We sell casting supplies to mould makers and prop shops, who need to draw the bubbles out of mixed silicone and resin before they pour it.
We want our own bench-top vacuum degassing chamber with a clear lid, to go with the pump that we already sell.

1. It takes a mixing bucket up to 230 mm across and 240 mm high, standing level, and holds at least 14 litres.
2. It works down to 1 mbar absolute, ten batches a day, 250 days a year, for five years, without lasting set. It must not collapse below three times atmospheric pressure.
3. Our pump moves 120 litres a minute and has its own check valve. Its hose ends in a 1/4 SAE 45 degree flare nut (7/16-20 UNF), tightened by hand. The chamber should reach 10 mbar within a minute.
4. With the pump stopped, it loses no more than 5 kPa in ten minutes.
5. One hand can let in a little air to hold back rising foam, and the setting stays put. Full venting takes under 15 seconds. Air comes in through our 10 mm bore filter hose.
6. The operator sees the batch from above through a clear circle of at least 150 mm, and reads the vacuum from 0 to -100 kPa.
7. One person opens and closes it in seconds, without tools.
8. What the operator looks through must not shatter when a spanner falls on it.
9. Without hoses, it fits a bench space 340 mm square and 400 mm high, whichever way it is turned. It weighs no more than 8 kg.
10. Spilled silicone, once cured, peels out by hand. The main seal is replaced without tools.
11. We need 600 a year, at a works cost of no more than 120 dollars. A small metalworking shop will make it, with one welder and 4,000 dollars for all tooling.

## Design

**What the atmosphere does to a pot this size**

At 1 mbar the whole atmosphere, 0.101 MPa, presses on every outside face. Nothing ever pushes outwards, so the pressure can hold the chamber shut for me. The duty is 10 × 250 × 5 = 12,500 cycles.

I first look at a square steel box, since it needs no rolling. At 240 mm square and 250 mm deep it just takes the bucket. Its walls behave as clamped plates: 0.308 × 0.101 × 240² / t² stays under the 235 MPa yield of mild steel only from about 2.8 mm, so 3 mm stock. That is 7 kg of steel before a lid of over 1 kg, and the limit is 8 kg. A round pot carries the pressure as hoop compression and wins.

A drawn pot would have no seams, but its press tools would swallow the tooling money. I take a laser-cut strip of mild steel, rolled, butt welded and dressed flush, with a flat disc for a floor.

The pot is 280 mm outside and 270 mm high. A 260 mm pot with the same seal would leave only 5 mm a side round the bucket, which is tight for lowering a full one by hand. Mine leaves 15 mm, because the seal's bore is 260 mm. The pot holds 599 cm² × 26.5 cm = 15.9 litres to the rim.

The wall is 1.9 mm stock. Its hoop stress is only 0.101 × 139 / 1.9 = 7.4 MPa. The short-cylinder formula puts buckling near 2.3 MPa with both ends held round. The rim is held only by rubber, and a rolled shell is never true, so even the required factor of three has to be shown by test. A 3 mm wall would add 2 kg and break the mass limit.

**The flat floor and its weld**

The floor must be flat for the bucket, so it bends. With a rigidly held edge, its stress is 0.75 × 0.101 × 138² / t². Cut from the wall's 1.9 mm sheet, that is 400 MPa, far over yield. At 3.04 mm it is 156 MPa. The thin wall gives a little at the edge, and I estimate 126 MPa in the floor, a rise of 1.5 mm at the middle, and 216 MPa of local bending in the wall at the weld's toe. That last figure is the tightest in the design.

The disc is 275.9 mm across, so the shell drops over it with 0.15 mm all round. It sits 2 mm up, which leaves room for a weld underneath. The welder runs a 3 mm fillet inside, which seals, and a 2 mm fillet outside, which keeps the joint's root from opening at every cycle. Taking a common weld class of 90 MPa at two million cycles, 216 MPa allows 2,000,000 × (90/216)³, about 140,000 cycles.

The rim is ground level and rounded to R0.9 so that it doesn't cut the seal. The foot's outer edge gets the same radius for the bench's sake. After a leak test the pot is powder coated.

**A lid that the air holds down**

Clamps would need a flange or brackets welded to the pot, and would cost money in the shop and seconds at every batch. A loose lid needs none: once the pump draws, 0.101 MPa over the rim's circle gives 6.1 kN. A push by hand makes the first seal.

For the lid I compare glass, acrylic and polycarbonate. The falling spanner rules out glass and makes acrylic a poor bet, so it is polycarbonate. Treated as a plate resting on the rim, a 15 mm lid sees 1.27 × 0.101 × 139² / 15² = 11 MPa at the middle and sags about 3 mm. At 12 mm this becomes 17 MPa and 6 mm, and the gauge's port would have no floor. The lid is 305 mm across, routed from sheet, with its ports cut in one set-up on a mill. It then needs a clear hard coat all over, against solvents; that coat isn't in the model yet.

The seal is a compression-moulded silicone ring, 260 to 302 mm across and 16 mm high, with a slot 10 mm deep that pushes over the rim. Its mould is the one special tool that I plan. The slot's 1.5 mm mouth grips the wall, and its 2.1 mm round root clears the coated wall, 2.06 mm thick. That leaves 6 mm of rubber over the rim. The rim bears on it with 6,100 N / (π × 278 × 1.9) = 3.7 MPa, so I choose 70 Shore A; I estimate a squeeze of about a fifth, where 45 Shore A would give about half.

**Three ports in plastic**

Ports in the pot's wall would keep the hoses still when the lid comes off. But they need welded bosses, and the vent fittings are 72 mm long: 280 + 72 = 352 mm is too wide. I put all three ports in the lid, 103 mm from its centre and a quarter turn apart. The nearest fitting, the gauge's face, is then 85 mm from the centre, which leaves a clear circle of 170 mm.

*Pump.* The pump has a check valve, so this port needs none. A turned brass adapter carries the flare thread on 11.1 mm hexagon bar. So small a hexagon leaves no shoulder for an O-ring, so the adapter seals with a taped R1/8 taper. One turn past hand tight wedges it by 0.06 mm on the diameter, about 10 MPa round the hole by estimate. The hexagon stays 2.6 mm clear of the plastic. The bore is 4.8 mm.

*Vent.* A quarter-turn ball valve with a 5.5 mm bore opens fast, and the friction of its seats holds a part-open setting. A needle valve is finer but slower to open. Here the cost aim decides: I estimate 3 dollars for a catalogue valve against 28 for one of our own. Its taper stud has to be turned until the handle faces outward, which could overstress plastic, so it goes into a nickel-plated brass adapter. That adapter has a parallel G1/4 stud and an 11 × 1.5 O-ring, squeezed 22% in the port's smooth mouth. At 2 N m its shoulder presses with about 760 N / 69 mm² = 11 MPa. A bought barb, 11.2 mm over its ridges, takes the filter hose.

*Gauge.* I buy a size 63 Bourdon gauge with a G1/4 stud. Its thread may start at any angle, yet the dial must face the middle. An O-ring on the port's floor seals it, and the assembler picks a cord of 2.5, 3 or 3.5 mm by the gap under the gauge's flats. Together these cover a whole turn at 10 to 28% squeeze. Tape on the thread stops it turning.

**Putting it together**

The shell goes over the bottom, is welded, tested and coated, and gets its gasket. On the lid, the vent adapter with its O-ring goes in first. Then come the taped valve, with the adapter held, the barb, the taped pump adapter, and the gauge on its chosen ring. The lid is laid on, and each chamber is pumped down and watched for ten minutes.

**Against the brief**

1. Bucket size and volume: met. The mouth is 260 mm, there is 271 mm under the lid, and the pot holds 15.9 litres. Standing level: to be tested, since vacuum lifts the middle of the floor by about 1.5 mm and a flat-based bucket could tip slightly.
2. Lasting set and collapse: to be tested, on the pot, lid and gasket. The wall's 216 MPa against 235 is a thin margin. If it takes a set, a 4 mm bottom adds 0.45 kg and still fits the mass limit. At three times the pressure, the same sums give 378 MPa in the floor and 648 in the wall, far past yield. Whether the pot then collapses has to be worked out before that test, and the bottom or wall thickened if it does.
3. Pump: the flare matches the hose. Pump-down is 16 litres / 2 litres a second × ln(101), about 37 s, without the drag of the hose and the 4.8 mm bore. I must ask for the hose's bore and length and work it out again; then it is to be tested.
4. Leakage: to be tested.
5. Venting: I estimate 8 s. That and the valve's hold are to be tested.
6. View and gauge: met, with 170 mm clear and a dial from 0 to -100 kPa.
7. Opening: there is nothing to undo, but also no handle, and the lid's edge stands only 1.5 mm past the gasket. To be tried by hand; if fingers slip, the lid must be wider, for which the bench space has room.
8. Falling spanner: to be tested, on a coated lid, since a hard coat can make polycarbonate less tough.
9. Size and mass: met, at 305 mm across, 363 mm high and about 6.8 kg: 4.9 of steel pot, 1.3 of lid and 0.6 of gasket and fittings.
10. Cleaning and seal: the gasket pulls off by hand. Peeling is to be tested on the coating, and on the gasket, since fresh silicone can bond to cured silicone, and would then call for a release agent or another rubber; epoxy must stay in its bucket.
11. Cost: not costed. Works cost and tooling must be added up from quotes before release, as must the one welder's hours: about 2 m of weld a pot is 1.2 km a year. The bought valve and gauge, the flat bottom and the lack of clamps serve the cost limit, and the gasket's simple mould serves the tooling limit.

Other weak spots are in the lid. Solvents crack polycarbonate, so it gets soap and water only. But resin shops wipe with acetone out of habit, and a cracked lid could give way under its 6.1 kN with a face above it. So the lid has to be hard-coated all over once its ports are cut, at some extra cost. Before any chamber is sold, the coat must be proved with such solvents at full vacuum. That proof needs a lid with five years' scratches and cycles on it, since the underside, which the vacuum stretches, is the face that gets laid on benches. At the ports' edges the bending stress can reach about 17 MPa. The threads there engage over less than one diameter, so the pump adapter's hexagon must be held if anyone puts a spanner on the hose nut.

design.py (build123d, millimetres) builds the pieces and their assembly, and ends with product, the parts list, where each made piece names the folder of its shop programs. Its other words: bodies: what moves as one, the first standing still; joins: how the copies of a body hold; joints: a tree, each at 0 in the pose drawn; holds_by: the pair that keeps a setting, or hand, or load; lifts_off: kept on by its weight, or free to be pulled out; order: each copy with the way it comes from, and how far; show: about six seconds of the product at work; carries: the load of its use; yearly: how many are made in a year; spec: the ratings, loads, sizes and flows of such a product.

FILE: design.py
"""Vacuum degassing chamber, 15 litres: steel pot, silicone gasket, clear lid with pump port, gauge and vent valve."""
from math import radians, tan

from build123d import *


# Threads: major diameter, pitch
G14 = (13.157, 1.337)  # ISO 228 G1/4, parallel: in the lid it is sealed by an O-ring
R14, R18, TAPER = G14, (9.728, 0.907), 16  # ISO 7-1 R1/4 and R1/8 at the gauge plane: their 1:16 taper wedges PTFE tape
UNF716 = (11.1, 1.27)  # 7/16-20 UNF
G14_CORE, R14_CORE, R18_CORE = 11.8, 11.5, 8.2  # tap drills
EDGE_BREAK = 0.3
RELIEF = 2.15  # groove between a thread and its shoulder

# Pot, gasket and lid
POT_D, POT_H = 280, 270
WALL = 1.9
RIM_R = 0.9  # rim and foot are rounded so that they cut neither gasket nor bench
BOTTOM_D = POT_D - 2 * WALL - 0.3  # the seamed shell drops over it, and the welds bridge the gap
BOTTOM_T = 3.04  # flat stock sheet: at full vacuum it bears 126 MPa, and the wall 216 at the weld's toe
FOOT = 2  # the shell stands this far below the bottom, round the outer weld
GASKET_OD, GASKET_ID, GASKET_H, GASKET_R = 302, 260, 16, 1  # silicone of 70 Shore A: full vacuum squeezes it 19% over the rim
SLOT_DEPTH, SLOT_MOUTH, SLOT_ROOT = 10, 1.5, 2.1  # the mouth grips the wall; the round root cradles the coated rim unstretched
LID_D, LID_T, LID_CHAMFER = 305, 15, 0.5
PORT_R = 103
PUMP_AT, GAUGE_AT, VENT_AT = (-PORT_R, 0), (0, PORT_R), (PORT_R, 0)

# Pump adapter: its taper binds in the lid's Rc1/8 port, with the hexagon clear of the plastic
PUMP_AF, PUMP_HEX_H = 11.112, 5
PUMP_STUD_L, PUMP_HAND_TIGHT = 9.5, 4.8  # the thread's run-out stays above the port
PUMP_THREAD_L, PUMP_SUNK = 11.2, 1.2  # the port is tapped deep, with its gauge plane under the face
PUMP_DEPTH = PUMP_SUNK + PUMP_HAND_TIGHT + R18[1]  # one turn past hand tight: 10 MPa round the port
FLARE_L, FLARE_NOSE_D, FLARE_NOSE_L, FLARE_TIP_D, FLARE_BORE = 12.7, 8.7, 3, 5.6, 4.8  # SAE J513 1/4 male, 45 degrees, for a hose's knurled hand nut

# Valve adapter: G1/4 stud with an O-ring in its relief, Rp1/4 socket
ADAPTER_AF, ADAPTER_HEX_H, ADAPTER_D, ADAPTER_H = 17.462, 5.5, 17, 14.5
ADAPTER_STUD_L, ADAPTER_THREAD_L, ADAPTER_DRILL_L, VENT_BORE = 11.5, 10.6, 12.7, 5.5
VENT_RING = (11, 1.5)  # bore, cord
VENT_GLAND_D, MOUTH_ANGLE, VENT_THREAD_L = 13.7, 60, 13.6  # the port's smooth mouth squeezes the ring 22%

# Mini ball valve and hose barb, as sold; places are measured from the ball's centre
VALVE_AF, BODY_BELOW, BODY_ABOVE, TURN = 19, 8.5, 21, 90
VALVE_STUD_L, VALVE_DEPTH, VALVE_HAND_TIGHT, VALVE_THREAD_L = 9.5, 8.5, 6, 10
BALL_D, STEM_D, STEM_SQUARE, VALVE_PLAY = 9, 5, 6, 0.05
HUB_D, HANDLE_AT, HANDLE_H, HANDLE_REACH, HANDLE_EDGE_R = 11, 12.5, 16, 25, 1
BOSS_FOOT_D, BOSS_TOP_D, WING_T, WING_DRAFT, WING_BLEND = 17, 10, 4, 1.5, 2.5
SCREW_SEAT, SCREW_HEAD_D, SCREW_HEAD_H, SCREW_CROSS = 9, 6.5, 2, (3, 0.6)  # the handle's screw
BARB_AF, BARB_HEX_H, TAIL_L, TAIL_D = 17, 5, 22, 9
BARB_D, BARB_RAMP, BARB_CREST, BARB_PITCH, BARBS = 11.2, 3.5, 0.5, 6.5, 2
BARB_STUD_L, BARB_BORE = 8, 6.5

# Gauge: EN 837 size 63, G1/4 below
GAUGE_D, GAUGE_FRONT, GAUGE_BACK, GAUGE_CENTRE, GAUGE_FLATS = 62, 18, 9.5, 38.5, 14
GAUGE_STUD_L, GAUGE_TIP_D, GAUGE_TIP_L, GAUGE_BORE = 11, 5, 2, 2.5
GAUGE_DEPTH = 10  # its flats stay clear of the lid; tape on the thread keeps it from turning
GAUGE_RING = (GAUGE_TIP_D, 3)  # round the spigot; its cord is picked at assembly, 2.5, 3 or 3.5, so that it seals with the dial faced
GAUGE_FLOOR = GAUGE_DEPTH + 0.78 * GAUGE_RING[1]  # EN 837 port: the stud squeezes the ring 22% on this floor
GAUGE_PASSAGE, UNDERCUT_D, UNDERCUT_W = 5.5, 13.5, 4.7  # the tap runs out in an undercut above the floor
DIAL_D, DIAL_AT, DIAL_T, BEZEL_T, ARBOR_D = 59, 13.5, 0.5, 1.5, 1.5
SCALE_R, SCALE_ZERO, SCALE_SWEEP = 25.5, -45, 270
TICKS = [(51, 2, 0.25), (11, 3, 0.35), (6, 4.5, 0.6)]  # count, length, width
POINTER_L, POINTER_TAIL, POINTER_HUB_D = 23.5, 10, 5.5

# Heights in the product
GASKET_Z = POT_H - SLOT_DEPTH
LID_Z = GASKET_Z + GASKET_H
TOP_Z = LID_Z + LID_T
PUMP_Z = TOP_Z + PUMP_STUD_L - PUMP_DEPTH
GAUGE_Z = TOP_Z + GAUGE_STUD_L - GAUGE_DEPTH
BALL_Z = TOP_Z + ADAPTER_H + VALVE_STUD_L - VALVE_DEPTH + BODY_BELOW
BARB_Z = BALL_Z + BODY_ABOVE

UP = (Align.CENTER, Align.CENTER, Align.MIN)
DOWN = (Align.CENTER, Align.CENTER, Align.MAX)
DIAL_PLANE = Plane((0, 0, GAUGE_CENTRE), (1, 0, 0), (0, -1, 0))


def lead_in(thread):
    """Size of a thread's chamfer and depth of its relief: to just below the root."""
    return round(0.7 * thread[1], 1)


def stud(thread, length):
    """Outline (radius, z) of a male thread that points down, from its tip to its shoulder."""
    r, c = thread[0] / 2, lead_in(thread)
    return [(r - c, -length), (r, c - length), (r, -RELIEF), (r - c, -RELIEF), (r - c, 0)]


def taper_stud(thread, length, hand_tight, shoulder=0):
    """The same for a taper thread, which has its nominal size at hand_tight from the tip."""
    r, c, tip = (thread[0] - hand_tight / TAPER) / 2, lead_in(thread), shoulder - length
    return [(r - c, tip), (r + c / TAPER / 2, tip + c), (r + length / TAPER / 2, shoulder)]


def hexagon(flats, low, high):
    """Outline that turns a hexagon's corners off at 30 degrees."""
    face, corner = 0.49 * flats, 0.58 * flats
    drop = (corner - face) * tan(radians(30))
    return [(face, low), (corner, low + drop), (corner, high - drop), (face, high)]


def flare(shoulder):
    """Outline of the pump port, from its shoulder to its tip."""
    r, c, nose, tip = UNF716[0] / 2, lead_in(UNF716), FLARE_NOSE_D / 2, shoulder + FLARE_L
    return [(r - c, shoulder), (r - c, shoulder + RELIEF), (r, shoulder + RELIEF), (r, tip - FLARE_NOSE_L - (r - nose)),
            (nose, tip - FLARE_NOSE_L), (nose, tip - (nose - FLARE_TIP_D / 2)), (FLARE_TIP_D / 2, tip)]


def tail(shoulder):
    """Outline of the hose tail, from its shoulder to its tip."""
    outline = [(TAIL_D / 2, shoulder)]
    for k in reversed(range(BARBS)):
        top = shoulder + TAIL_L - k * BARB_PITCH
        back = top - BARB_RAMP - BARB_CREST
        outline += [(TAIL_D / 2, back), (BARB_D / 2, back), (BARB_D / 2, top - BARB_RAMP), (TAIL_D / 2, top)]
    return outline


def fitting(outline, flats, bore):
    """Hexagon bar, turned to an outline and drilled through; one flat faces -y."""
    with BuildPart() as bar:
        with BuildSketch(Plane.XZ):
            Polygon((bore / 2, outline[0][1]), *outline, (bore / 2, outline[-1][1]), align=None)
        revolve(axis=Axis.Z)
        with BuildSketch():
            RegularPolygon(flats / 2, 6, major_radius=False)
        extrude(amount=outline[-1][1] - outline[0][1], both=True, mode=Mode.INTERSECT)
    return bar.part


def drilled(d, depth):
    """The room that a 118 degree drill leaves below z = 0."""
    with BuildPart() as room:
        with BuildSketch(Plane.XZ):
            Polygon((0, 0), (0, -depth - 0.3 * d), (d / 2, -depth), (d / 2, 0), align=None)
        revolve(axis=Axis.Z)
    return room.part


def make_shell():
    with BuildPart() as shell:  # butt welded at the back; the welder dresses the bead flush by hand
        with BuildSketch():
            Circle(POT_D / 2)
            Circle(POT_D / 2 - WALL, mode=Mode.SUBTRACT)
        extrude(amount=POT_H)
        foot, *_, rim = shell.edges().group_by(Axis.Z)
        fillet([*rim, foot.sort_by(SortBy.RADIUS)[-1]], RIM_R)
    return shell.part


def make_bottom():
    with BuildPart() as bottom:
        Cylinder(BOTTOM_D / 2, BOTTOM_T, align=UP)
    return bottom.part


def make_gasket():
    with BuildPart() as gasket:
        with BuildSketch(Plane.XZ) as section:
            with Locations((GASKET_ID / 2, 0)):
                Rectangle((GASKET_OD - GASKET_ID) / 2, GASKET_H, align=Align.MIN)
            fillet(section.vertices(), GASKET_R)
            with Locations(((POT_D - WALL) / 2, SLOT_DEPTH - SLOT_ROOT / 2)):
                mouth = SLOT_ROOT / 2 - SLOT_DEPTH
                Polygon((SLOT_ROOT / 2, 0), (-SLOT_ROOT / 2, 0), (-SLOT_MOUTH / 2, mouth), (SLOT_MOUTH / 2, mouth), align=None, mode=Mode.SUBTRACT)
                Circle(SLOT_ROOT / 2, mode=Mode.SUBTRACT)
        revolve(axis=Axis.Z)
    return gasket.part


def make_lid():
    with BuildPart() as lid:
        Cylinder(LID_D / 2, LID_T, align=UP)
        chamfer(lid.edges().filter_by(GeomType.CIRCLE), LID_CHAMFER)
        with Locations((*PUMP_AT, LID_T)):
            Hole(R18_CORE / 2)
            mouth = R18[0] + PUMP_SUNK / TAPER
            Cone((mouth - PUMP_THREAD_L / TAPER) / 2, mouth / 2, PUMP_THREAD_L, align=DOWN, mode=Mode.SUBTRACT)
        with Locations((*VENT_AT, LID_T)):
            CounterBoreHole(G14_CORE / 2, G14[0] / 2, VENT_THREAD_L)
            CounterSinkHole(VENT_GLAND_D / 2, VENT_GLAND_D / 2 + EDGE_BREAK, RELIEF, MOUTH_ANGLE)
        with Locations((*GAUGE_AT, LID_T)):
            CounterBoreHole(GAUGE_PASSAGE / 2, G14[0] / 2, GAUGE_FLOOR)
        with Locations((*GAUGE_AT, LID_T - GAUGE_FLOOR)):
            Cylinder(UNDERCUT_D / 2, UNDERCUT_W, align=UP, mode=Mode.SUBTRACT)
    return lid.part


PUMP_STUD = taper_stud(R18, PUMP_STUD_L, PUMP_HAND_TIGHT)


def make_pump_adapter():
    return fitting(PUMP_STUD + hexagon(PUMP_AF, 0, PUMP_HEX_H) + flare(PUMP_HEX_H), PUMP_AF, FLARE_BORE)


def make_hose_barb():
    return fitting(stud(G14, BARB_STUD_L) + hexagon(BARB_AF, 0, BARB_HEX_H) + tail(BARB_HEX_H), BARB_AF, BARB_BORE)


ADAPTER_STUD = stud(G14, ADAPTER_STUD_L)
ADAPTER_SOCKET = [(ADAPTER_D / 2, ADAPTER_HEX_H), (ADAPTER_D / 2, ADAPTER_H - EDGE_BREAK), (ADAPTER_D / 2 - EDGE_BREAK, ADAPTER_H)]


def make_valve_adapter():
    with BuildPart() as adapter:
        add(fitting(ADAPTER_STUD + hexagon(ADAPTER_AF, 0, ADAPTER_HEX_H) + ADAPTER_SOCKET, ADAPTER_AF, VENT_BORE))
        with Locations((0, 0, ADAPTER_H)):
            add(drilled(R14_CORE, ADAPTER_DRILL_L), mode=Mode.SUBTRACT)
            Hole(R14[0] / 2, ADAPTER_THREAD_L)
    return adapter.part


def make_valve_body():
    with BuildPart() as body:  # its seats, stem seals and stops are left out
        add(fitting(taper_stud(R14, VALVE_STUD_L, VALVE_HAND_TIGHT, -BODY_BELOW) + hexagon(VALVE_AF, -BODY_BELOW, BODY_ABOVE), VALVE_AF, VENT_BORE))
        with Locations((0, 0, BODY_ABOVE)):
            Hole(G14[0] / 2, VALVE_THREAD_L)
        Sphere(BALL_D / 2, mode=Mode.SUBTRACT)
        with BuildSketch(Plane.XZ):
            Circle(STEM_D / 2 + VALVE_PLAY)
        extrude(amount=VALVE_AF, mode=Mode.SUBTRACT)
    return body.part


def make_valve_ball():
    with BuildPart() as ball:  # in one with its stem, hub and handle screw
        Sphere(BALL_D / 2)
        Cylinder(STEM_D / 2, HANDLE_AT + SCREW_SEAT, align=UP)
        with Locations((0, 0, HANDLE_AT + SCREW_SEAT)):
            Cylinder(SCREW_HEAD_D / 2, SCREW_HEAD_H, align=UP)
        fillet(ball.edges().sort_by(Axis.Z)[-1], SCREW_HEAD_H / 2)
        with BuildSketch(ball.faces().sort_by(Axis.Z)[-1]):
            Rectangle(*SCREW_CROSS)
            Rectangle(*SCREW_CROSS, rotation=90)
        extrude(amount=-SCREW_HEAD_H / 2, mode=Mode.SUBTRACT)
        with Locations((0, 0, HANDLE_AT)):
            Cylinder(HUB_D / 2, HANDLE_AT - VALVE_AF / 2 - VALVE_PLAY, align=DOWN)
            Box(STEM_SQUARE, STEM_SQUARE, STEM_SQUARE, align=UP)
        Cylinder(VENT_BORE / 2, BALL_D, rotation=(0, 90, 0), mode=Mode.SUBTRACT)
    return ball.part


def make_handle():
    with BuildPart() as handle:
        Cone(BOSS_FOOT_D / 2, BOSS_TOP_D / 2, HANDLE_H, align=UP)
        with BuildSketch():
            with Locations((-HANDLE_REACH / 2, 0)):
                SlotOverall(HANDLE_REACH, WING_T)
        extrude(amount=HANDLE_H, taper=WING_DRAFT)
        fillet(handle.edges(Select.NEW).filter_by_position(Axis.Z, 1, HANDLE_H - 1), WING_BLEND)
        fillet(handle.faces().sort_by(Axis.Z)[-1].edges(), HANDLE_EDGE_R)
        Box(STEM_SQUARE, STEM_SQUARE, STEM_SQUARE, align=UP, mode=Mode.SUBTRACT)
        with Locations((0, 0, HANDLE_H)):
            CounterBoreHole(STEM_D / 2, SCREW_HEAD_D / 2 + VALVE_PLAY, HANDLE_H - SCREW_SEAT)
    return handle.part


def make_o_ring(bore, cord):
    with BuildPart() as ring:
        Torus((bore + cord) / 2, cord / 2)
    return ring.part


def make_gauge_socket():
    with BuildPart() as socket:
        Box(GAUGE_FLATS, GAUGE_FLATS, GAUGE_CENTRE, align=UP)
        Cone(0.49 * GAUGE_FLATS, 2 * GAUGE_CENTRE, GAUGE_CENTRE, align=UP, mode=Mode.INTERSECT)  # corners turned off
        with BuildSketch(DIAL_PLANE):
            Circle(GAUGE_D / 2)
        extrude(amount=GAUGE_FLATS, both=True, mode=Mode.SUBTRACT)
        Cylinder(G14[0] / 2, GAUGE_STUD_L, align=DOWN)
        chamfer(socket.edges().sort_by(Axis.Z)[0], lead_in(G14))
        Cylinder(GAUGE_TIP_D / 2, GAUGE_STUD_L + GAUGE_TIP_L, align=DOWN)
        Cylinder(GAUGE_BORE / 2, GAUGE_STUD_L + GAUGE_TIP_L, align=DOWN, mode=Mode.SUBTRACT)
    return socket.part


def make_gauge_case():
    with BuildPart() as case:  # a hollow case round the Bourdon tube and its movement, drawn solid
        with BuildSketch(DIAL_PLANE.offset(-GAUGE_BACK)):
            Circle(GAUGE_D / 2)
        extrude(amount=GAUGE_BACK + GAUGE_FRONT)
        fillet(case.edges().sort_by(Axis.Y)[-1], 2)
        fillet(case.edges().sort_by(Axis.Y)[0], 0.9)
        with BuildSketch(DIAL_PLANE.offset(DIAL_AT)):
            Circle(DIAL_D / 2)
        extrude(amount=GAUGE_FRONT, mode=Mode.SUBTRACT)
        with BuildSketch(DIAL_PLANE):
            Circle(ARBOR_D / 2 + 0.03)
        extrude(amount=DIAL_AT, mode=Mode.SUBTRACT)
    return case.part


def make_gauge_dial():
    with BuildPart() as dial:  # its printed ticks are cut through
        with BuildSketch(DIAL_PLANE.offset(DIAL_AT)):
            Circle(DIAL_D / 2)
            Circle(ARBOR_D, mode=Mode.SUBTRACT)
            for count, length, width in TICKS:
                with PolarLocations(SCALE_R - length / 2, count, SCALE_ZERO, SCALE_SWEEP, endpoint=True):
                    Rectangle(length, width, mode=Mode.SUBTRACT)
        extrude(amount=DIAL_T)
    return dial.part


def make_gauge_pointer():
    with BuildPart() as pointer:
        with BuildSketch(DIAL_PLANE.offset(DIAL_AT + 2 * DIAL_T)):
            Circle(POINTER_HUB_D / 2)
            Polygon((POINTER_L, -0.3), (POINTER_L, 0.3), (-POINTER_TAIL / 3, 1.2), (-POINTER_TAIL, 3),
                    (-POINTER_TAIL, -3), (-POINTER_TAIL / 3, -1.2), align=None, rotation=SCALE_ZERO)
        extrude(amount=DIAL_T)
        with BuildSketch(DIAL_PLANE):
            Circle(ARBOR_D / 2)
        extrude(amount=DIAL_AT + 4 * DIAL_T)
    return pointer.part


def make_gauge_bezel():
    with BuildPart() as bezel:  # the rim of the clear window; its pane is left out
        with BuildSketch(DIAL_PLANE.offset(DIAL_AT + DIAL_T)):
            Circle(DIAL_D / 2)
            Circle(DIAL_D / 2 - BEZEL_T, mode=Mode.SUBTRACT)
        extrude(amount=GAUGE_FRONT - DIAL_AT - DIAL_T)
    return bezel.part


if __name__ == "__main__":
    at_gauge = Location((*GAUGE_AT, GAUGE_Z))
    on_stem = Location((*VENT_AT, BALL_Z), (0, 90, 0))
    outward = Rot(0, 0, 90)
    assembly = Compound(children=[
        Location((0, 0, 0)) * make_shell(),  # Shell-1
        Location((0, 0, FOOT)) * make_bottom(),  # Bottom-1
        Location((0, 0, GASKET_Z)) * make_gasket(),  # Gasket-1
        Location((0, 0, LID_Z)) * make_lid(),  # Lid-1
        Location((*PUMP_AT, PUMP_Z)) * outward * make_pump_adapter(),  # Pump adapter-1
        Location((*VENT_AT, TOP_Z)) * outward * make_valve_adapter(),  # Valve adapter-1
        Location((*VENT_AT, TOP_Z - RELIEF + VENT_RING[1] / 2)) * make_o_ring(*VENT_RING),  # Vent O-ring-1
        Location((*VENT_AT, BALL_Z)) * outward * make_valve_body(),  # Valve body-1
        on_stem * make_valve_ball(),  # Valve ball-1
        on_stem * Pos(0, 0, HANDLE_AT) * make_handle(),  # Valve handle-1
        Location((*VENT_AT, BARB_Z)) * outward * make_hose_barb(),  # Hose barb-1
        Location((*GAUGE_AT, TOP_Z - (GAUGE_DEPTH + GAUGE_FLOOR) / 2)) * make_o_ring(*GAUGE_RING),  # Gauge O-ring-1
        at_gauge * make_gauge_socket(),  # Gauge socket-1
        at_gauge * make_gauge_case(),  # Gauge case-1
        at_gauge * make_gauge_dial(),  # Gauge dial-1
        at_gauge * make_gauge_pointer(),  # Gauge pointer-1
        at_gauge * make_gauge_bezel(),  # Gauge bezel-1
    ])


def thread(size, male, start, end, at=(0, 0)):
    return {"male": male, "d": size[0], "pitch": size[1], "from": [*at, start], "to": [*at, end]}


BRASS = "brass C360"
TAPERED = {"taper": f"1:{TAPER}"}
VALVE = "mini ball valve R1/4 male to G1/4 female, wing handle, PTFE seats, vacuum to 15 bar"
GAUGE = "Bourdon vacuum gauge 63 with window, 0 to -100 kPa, G1/4 below"
GAUGE_FIXED = ["Gauge socket-1", "Gauge case-1", "Gauge dial-1", "Gauge bezel-1"]
ABOVE = {"from": [0, 0, 1], "travel": 40}

product = {
    "name": "Vacuum degassing chamber, 15 litres",
    "yearly": 600,
    "pieces": {
        "Shell": {"folder": "shell", "material": "mild steel S235", "finish": "#1d3c74 paint"},
        "Bottom": {"folder": "bottom", "material": "mild steel S235", "finish": "#1d3c74 paint"},
        "Gasket": {"folder": "gasket", "material": "silicone", "finish": "#3f86b4 rubber"},
        "Lid": {"folder": "lid", "material": "PC", "finish": "clear",
                "threads": [thread(R18, False, LID_T, LID_T - PUMP_THREAD_L, PUMP_AT) | TAPERED,
                            thread(G14, False, LID_T, LID_T - GAUGE_FLOOR + UNDERCUT_W, GAUGE_AT),
                            thread(G14, False, LID_T - RELIEF, LID_T - VENT_THREAD_L, VENT_AT)]},
        "Pump adapter": {"folder": "pump_adapter", "material": BRASS, "finish": "brass",
                         "threads": [thread(R18, True, PUMP_DEPTH - PUMP_STUD_L, -PUMP_STUD_L) | TAPERED,
                                     thread(UNF716, True, PUMP_HEX_H + RELIEF, PUMP_HEX_H + FLARE_L - FLARE_NOSE_L)]},
        "Valve adapter": {"folder": "valve_adapter", "material": BRASS, "finish": "nickel",
                          "threads": [thread(G14, True, -RELIEF, -ADAPTER_STUD_L), thread(R14, False, ADAPTER_H, ADAPTER_H - ADAPTER_THREAD_L)]},
        "Vent O-ring": {"bought": "ORING 11x1.5", "material": "rubber NBR"},
        "Valve body": {"bought": VALVE, "material": "brass", "finish": "nickel", "grams": 68,
                       "threads": [thread(R14, True, -BODY_BELOW, -BODY_BELOW - VALVE_STUD_L) | TAPERED,
                                   thread(G14, False, BODY_ABOVE, BODY_ABOVE - VALVE_THREAD_L)]},
        "Valve ball": {"bought": VALVE, "material": "brass", "finish": "nickel", "grams": 8},
        "Valve handle": {"bought": VALVE, "material": "PA6-GF30", "finish": "black plastic", "grams": 4},
        "Hose barb": {"bought": "hose barb fitting G1/4, hose 10 mm, two barbs, brass", "material": "brass", "finish": "brass", "grams": 22,
                      "threads": [thread(G14, True, -RELIEF, -BARB_STUD_L)]},
        "Gauge O-ring": {"bought": "ORING 5x3", "material": "rubber NBR"},
        "Gauge socket": {"bought": GAUGE, "material": "brass", "finish": "brass", "grams": 25, "threads": [thread(G14, True, 0, -GAUGE_STUD_L)]},
        "Gauge case": {"bought": GAUGE, "material": "mild steel S235", "finish": "black paint", "grams": 88},
        "Gauge dial": {"bought": GAUGE, "material": "aluminium", "finish": "white paint", "grams": 3.8},
        "Gauge pointer": {"bought": GAUGE, "material": "aluminium", "finish": "black paint", "grams": 0.4},
        "Gauge bezel": {"bought": GAUGE, "material": "PC", "finish": "clear", "grams": 1.3},
    },
    "bodies": {
        "pot": ["Shell-1", "Bottom-1", "Gasket-1"],
        "lid": ["Lid-1", "Pump adapter-1", "Valve adapter-1", "Vent O-ring-1", "Valve body-1", "Hose barb-1", "Gauge O-ring-1", *GAUGE_FIXED],
        "ball": ["Valve ball-1", "Valve handle-1"],
        "pointer": ["Gauge pointer-1"],
    },
    "joins": [
        ["Bottom-1", "Shell-1", "weld"],  # TIG fillets all round: 3 mm inside, which seals, and 2 mm underneath, which keeps its root shut
        ["Gasket-1", "Shell-1", "press"],  # a rubber slot that is pushed on and pulled off by hand
    ],
    "joints": [
        {"name": "lid", "type": "slide", "on": "pot", "moves": "lid", "at": [0, 0, LID_Z], "axis": [0, 0, 1], "range": [0, 80],
         "lifts_off": True, "holds_by": "hand"},  # the lid has no guide and no upper stop: it rests on the gasket and is lifted right away
        {"name": "valve", "type": "hinge", "on": "lid", "moves": "ball", "at": [*VENT_AT, BALL_Z], "axis": [-1, 0, 0], "range": [0, TURN],
         "holds_by": ["Valve body-1", "Valve ball-1"]},  # by the friction of the valve's own seats, between its own stops
        {"name": "pointer", "type": "hinge", "on": "lid", "moves": "pointer", "at": [*GAUGE_AT, GAUGE_Z + GAUGE_CENTRE], "axis": [0, -1, 0],
         "range": [0, SCALE_SWEEP], "holds_by": "load"},
    ],
    "order": [
        {"put": ["Bottom-1"]},
        {"put": ["Shell-1"], **ABOVE},
        {"put": ["Gasket-1"], **ABOVE},
        {"group": "adapter", "steps": [{"put": ["Valve adapter-1"]}, {"put": ["Vent O-ring-1"], "from": [0, 0, -1], "travel": 20}]},
        {"group": "lid", "steps": [
            {"put": ["Lid-1"]},
            {"put": ["@adapter"], **ABOVE},  # to 2 N m: 11 MPa under its shoulder
            {"put": ["Valve body-1", "Valve ball-1", "Valve handle-1"], **ABOVE},  # taped; with the adapter held, until the handle faces outward
            {"put": ["Hose barb-1"], **ABOVE},
            {"put": ["Pump adapter-1"], **ABOVE},  # taped, one turn past hand tight
            {"put": ["Gauge O-ring-1"], **ABOVE},  # by the gap under the faced gauge's flats: from 0.45 cord 2.5, from 0.85 cord 3, from 1.25 to 1.8 cord 3.5
            {"put": [*GAUGE_FIXED, "Gauge pointer-1"], **ABOVE},
        ]},
        {"put": ["@lid"], **ABOVE},
    ],
    "show": [
        {"move": {"valve": TURN}, "seconds": 0.8},
        {"move": {"pointer": SCALE_SWEEP - 5}, "seconds": 2},
        {"move": {"valve": 0}, "seconds": 0.7},
        {"move": {"pointer": 0}, "seconds": 0.9},
        {"move": {"lid": 70}, "seconds": 0.9},
        {"move": {"lid": 0}, "seconds": 0.9},
    ],
    "carries": [{"on": ["Lid-1"], "newtons": 6100}],  # the atmosphere at full vacuum
    "spec": {
        "size": [LID_D, LID_D, None],
        "grams": 6100,
        "vacuum": ["Shell-1", "Bottom-1", "Gasket-1", "Lid-1", "Pump adapter-1", "Gauge socket-1", "Gauge O-ring-1",
                   "Valve adapter-1", "Vent O-ring-1", "Valve body-1", "Valve ball-1"],
        "mbar": 0.02,
        "range_c": [-25, 35],  # in storage; it works at room temperature
        "celsius": [-25, 35],
        "mates": [["Pump adapter-1", "7/16-20", [*PUMP_AT, PUMP_Z + PUMP_HEX_H + FLARE_L], [0, 0, 1]],
                  ["Lid-1", "G1/4", [*GAUGE_AT, TOP_Z], [0, 0, 1]],
                  ["Lid-1", "G1/4", [*VENT_AT, TOP_Z], [0, 0, 1]],
                  ["Lid-1", "Rc1/8", [*PUMP_AT, TOP_Z], [0, 0, 1]],
                  ["Hose barb-1", "hose 10", [*VENT_AT, BARB_Z + BARB_HEX_H + TAIL_L], [0, 0, 1]]],
        "loads": [{"in": "Shell-1", "bar": -1}, {"joint": "valve", "newton_metres": 1}],
        "flows": [
            {"of": "air", "bar": -1, "in": [*VENT_AT, BARB_Z + BARB_HEX_H + TAIL_L - 1], "out": [*VENT_AT, LID_Z + 1],
             "open": {"valve": 0}, "shut": {"valve": TURN}, "bore": VENT_BORE},
            {"of": "air", "bar": -1, "in": [*PUMP_AT, LID_Z + 1], "out": [*PUMP_AT, PUMP_Z + PUMP_HEX_H + FLARE_L - 1], "bore": FLARE_BORE},
        ],
    },
}
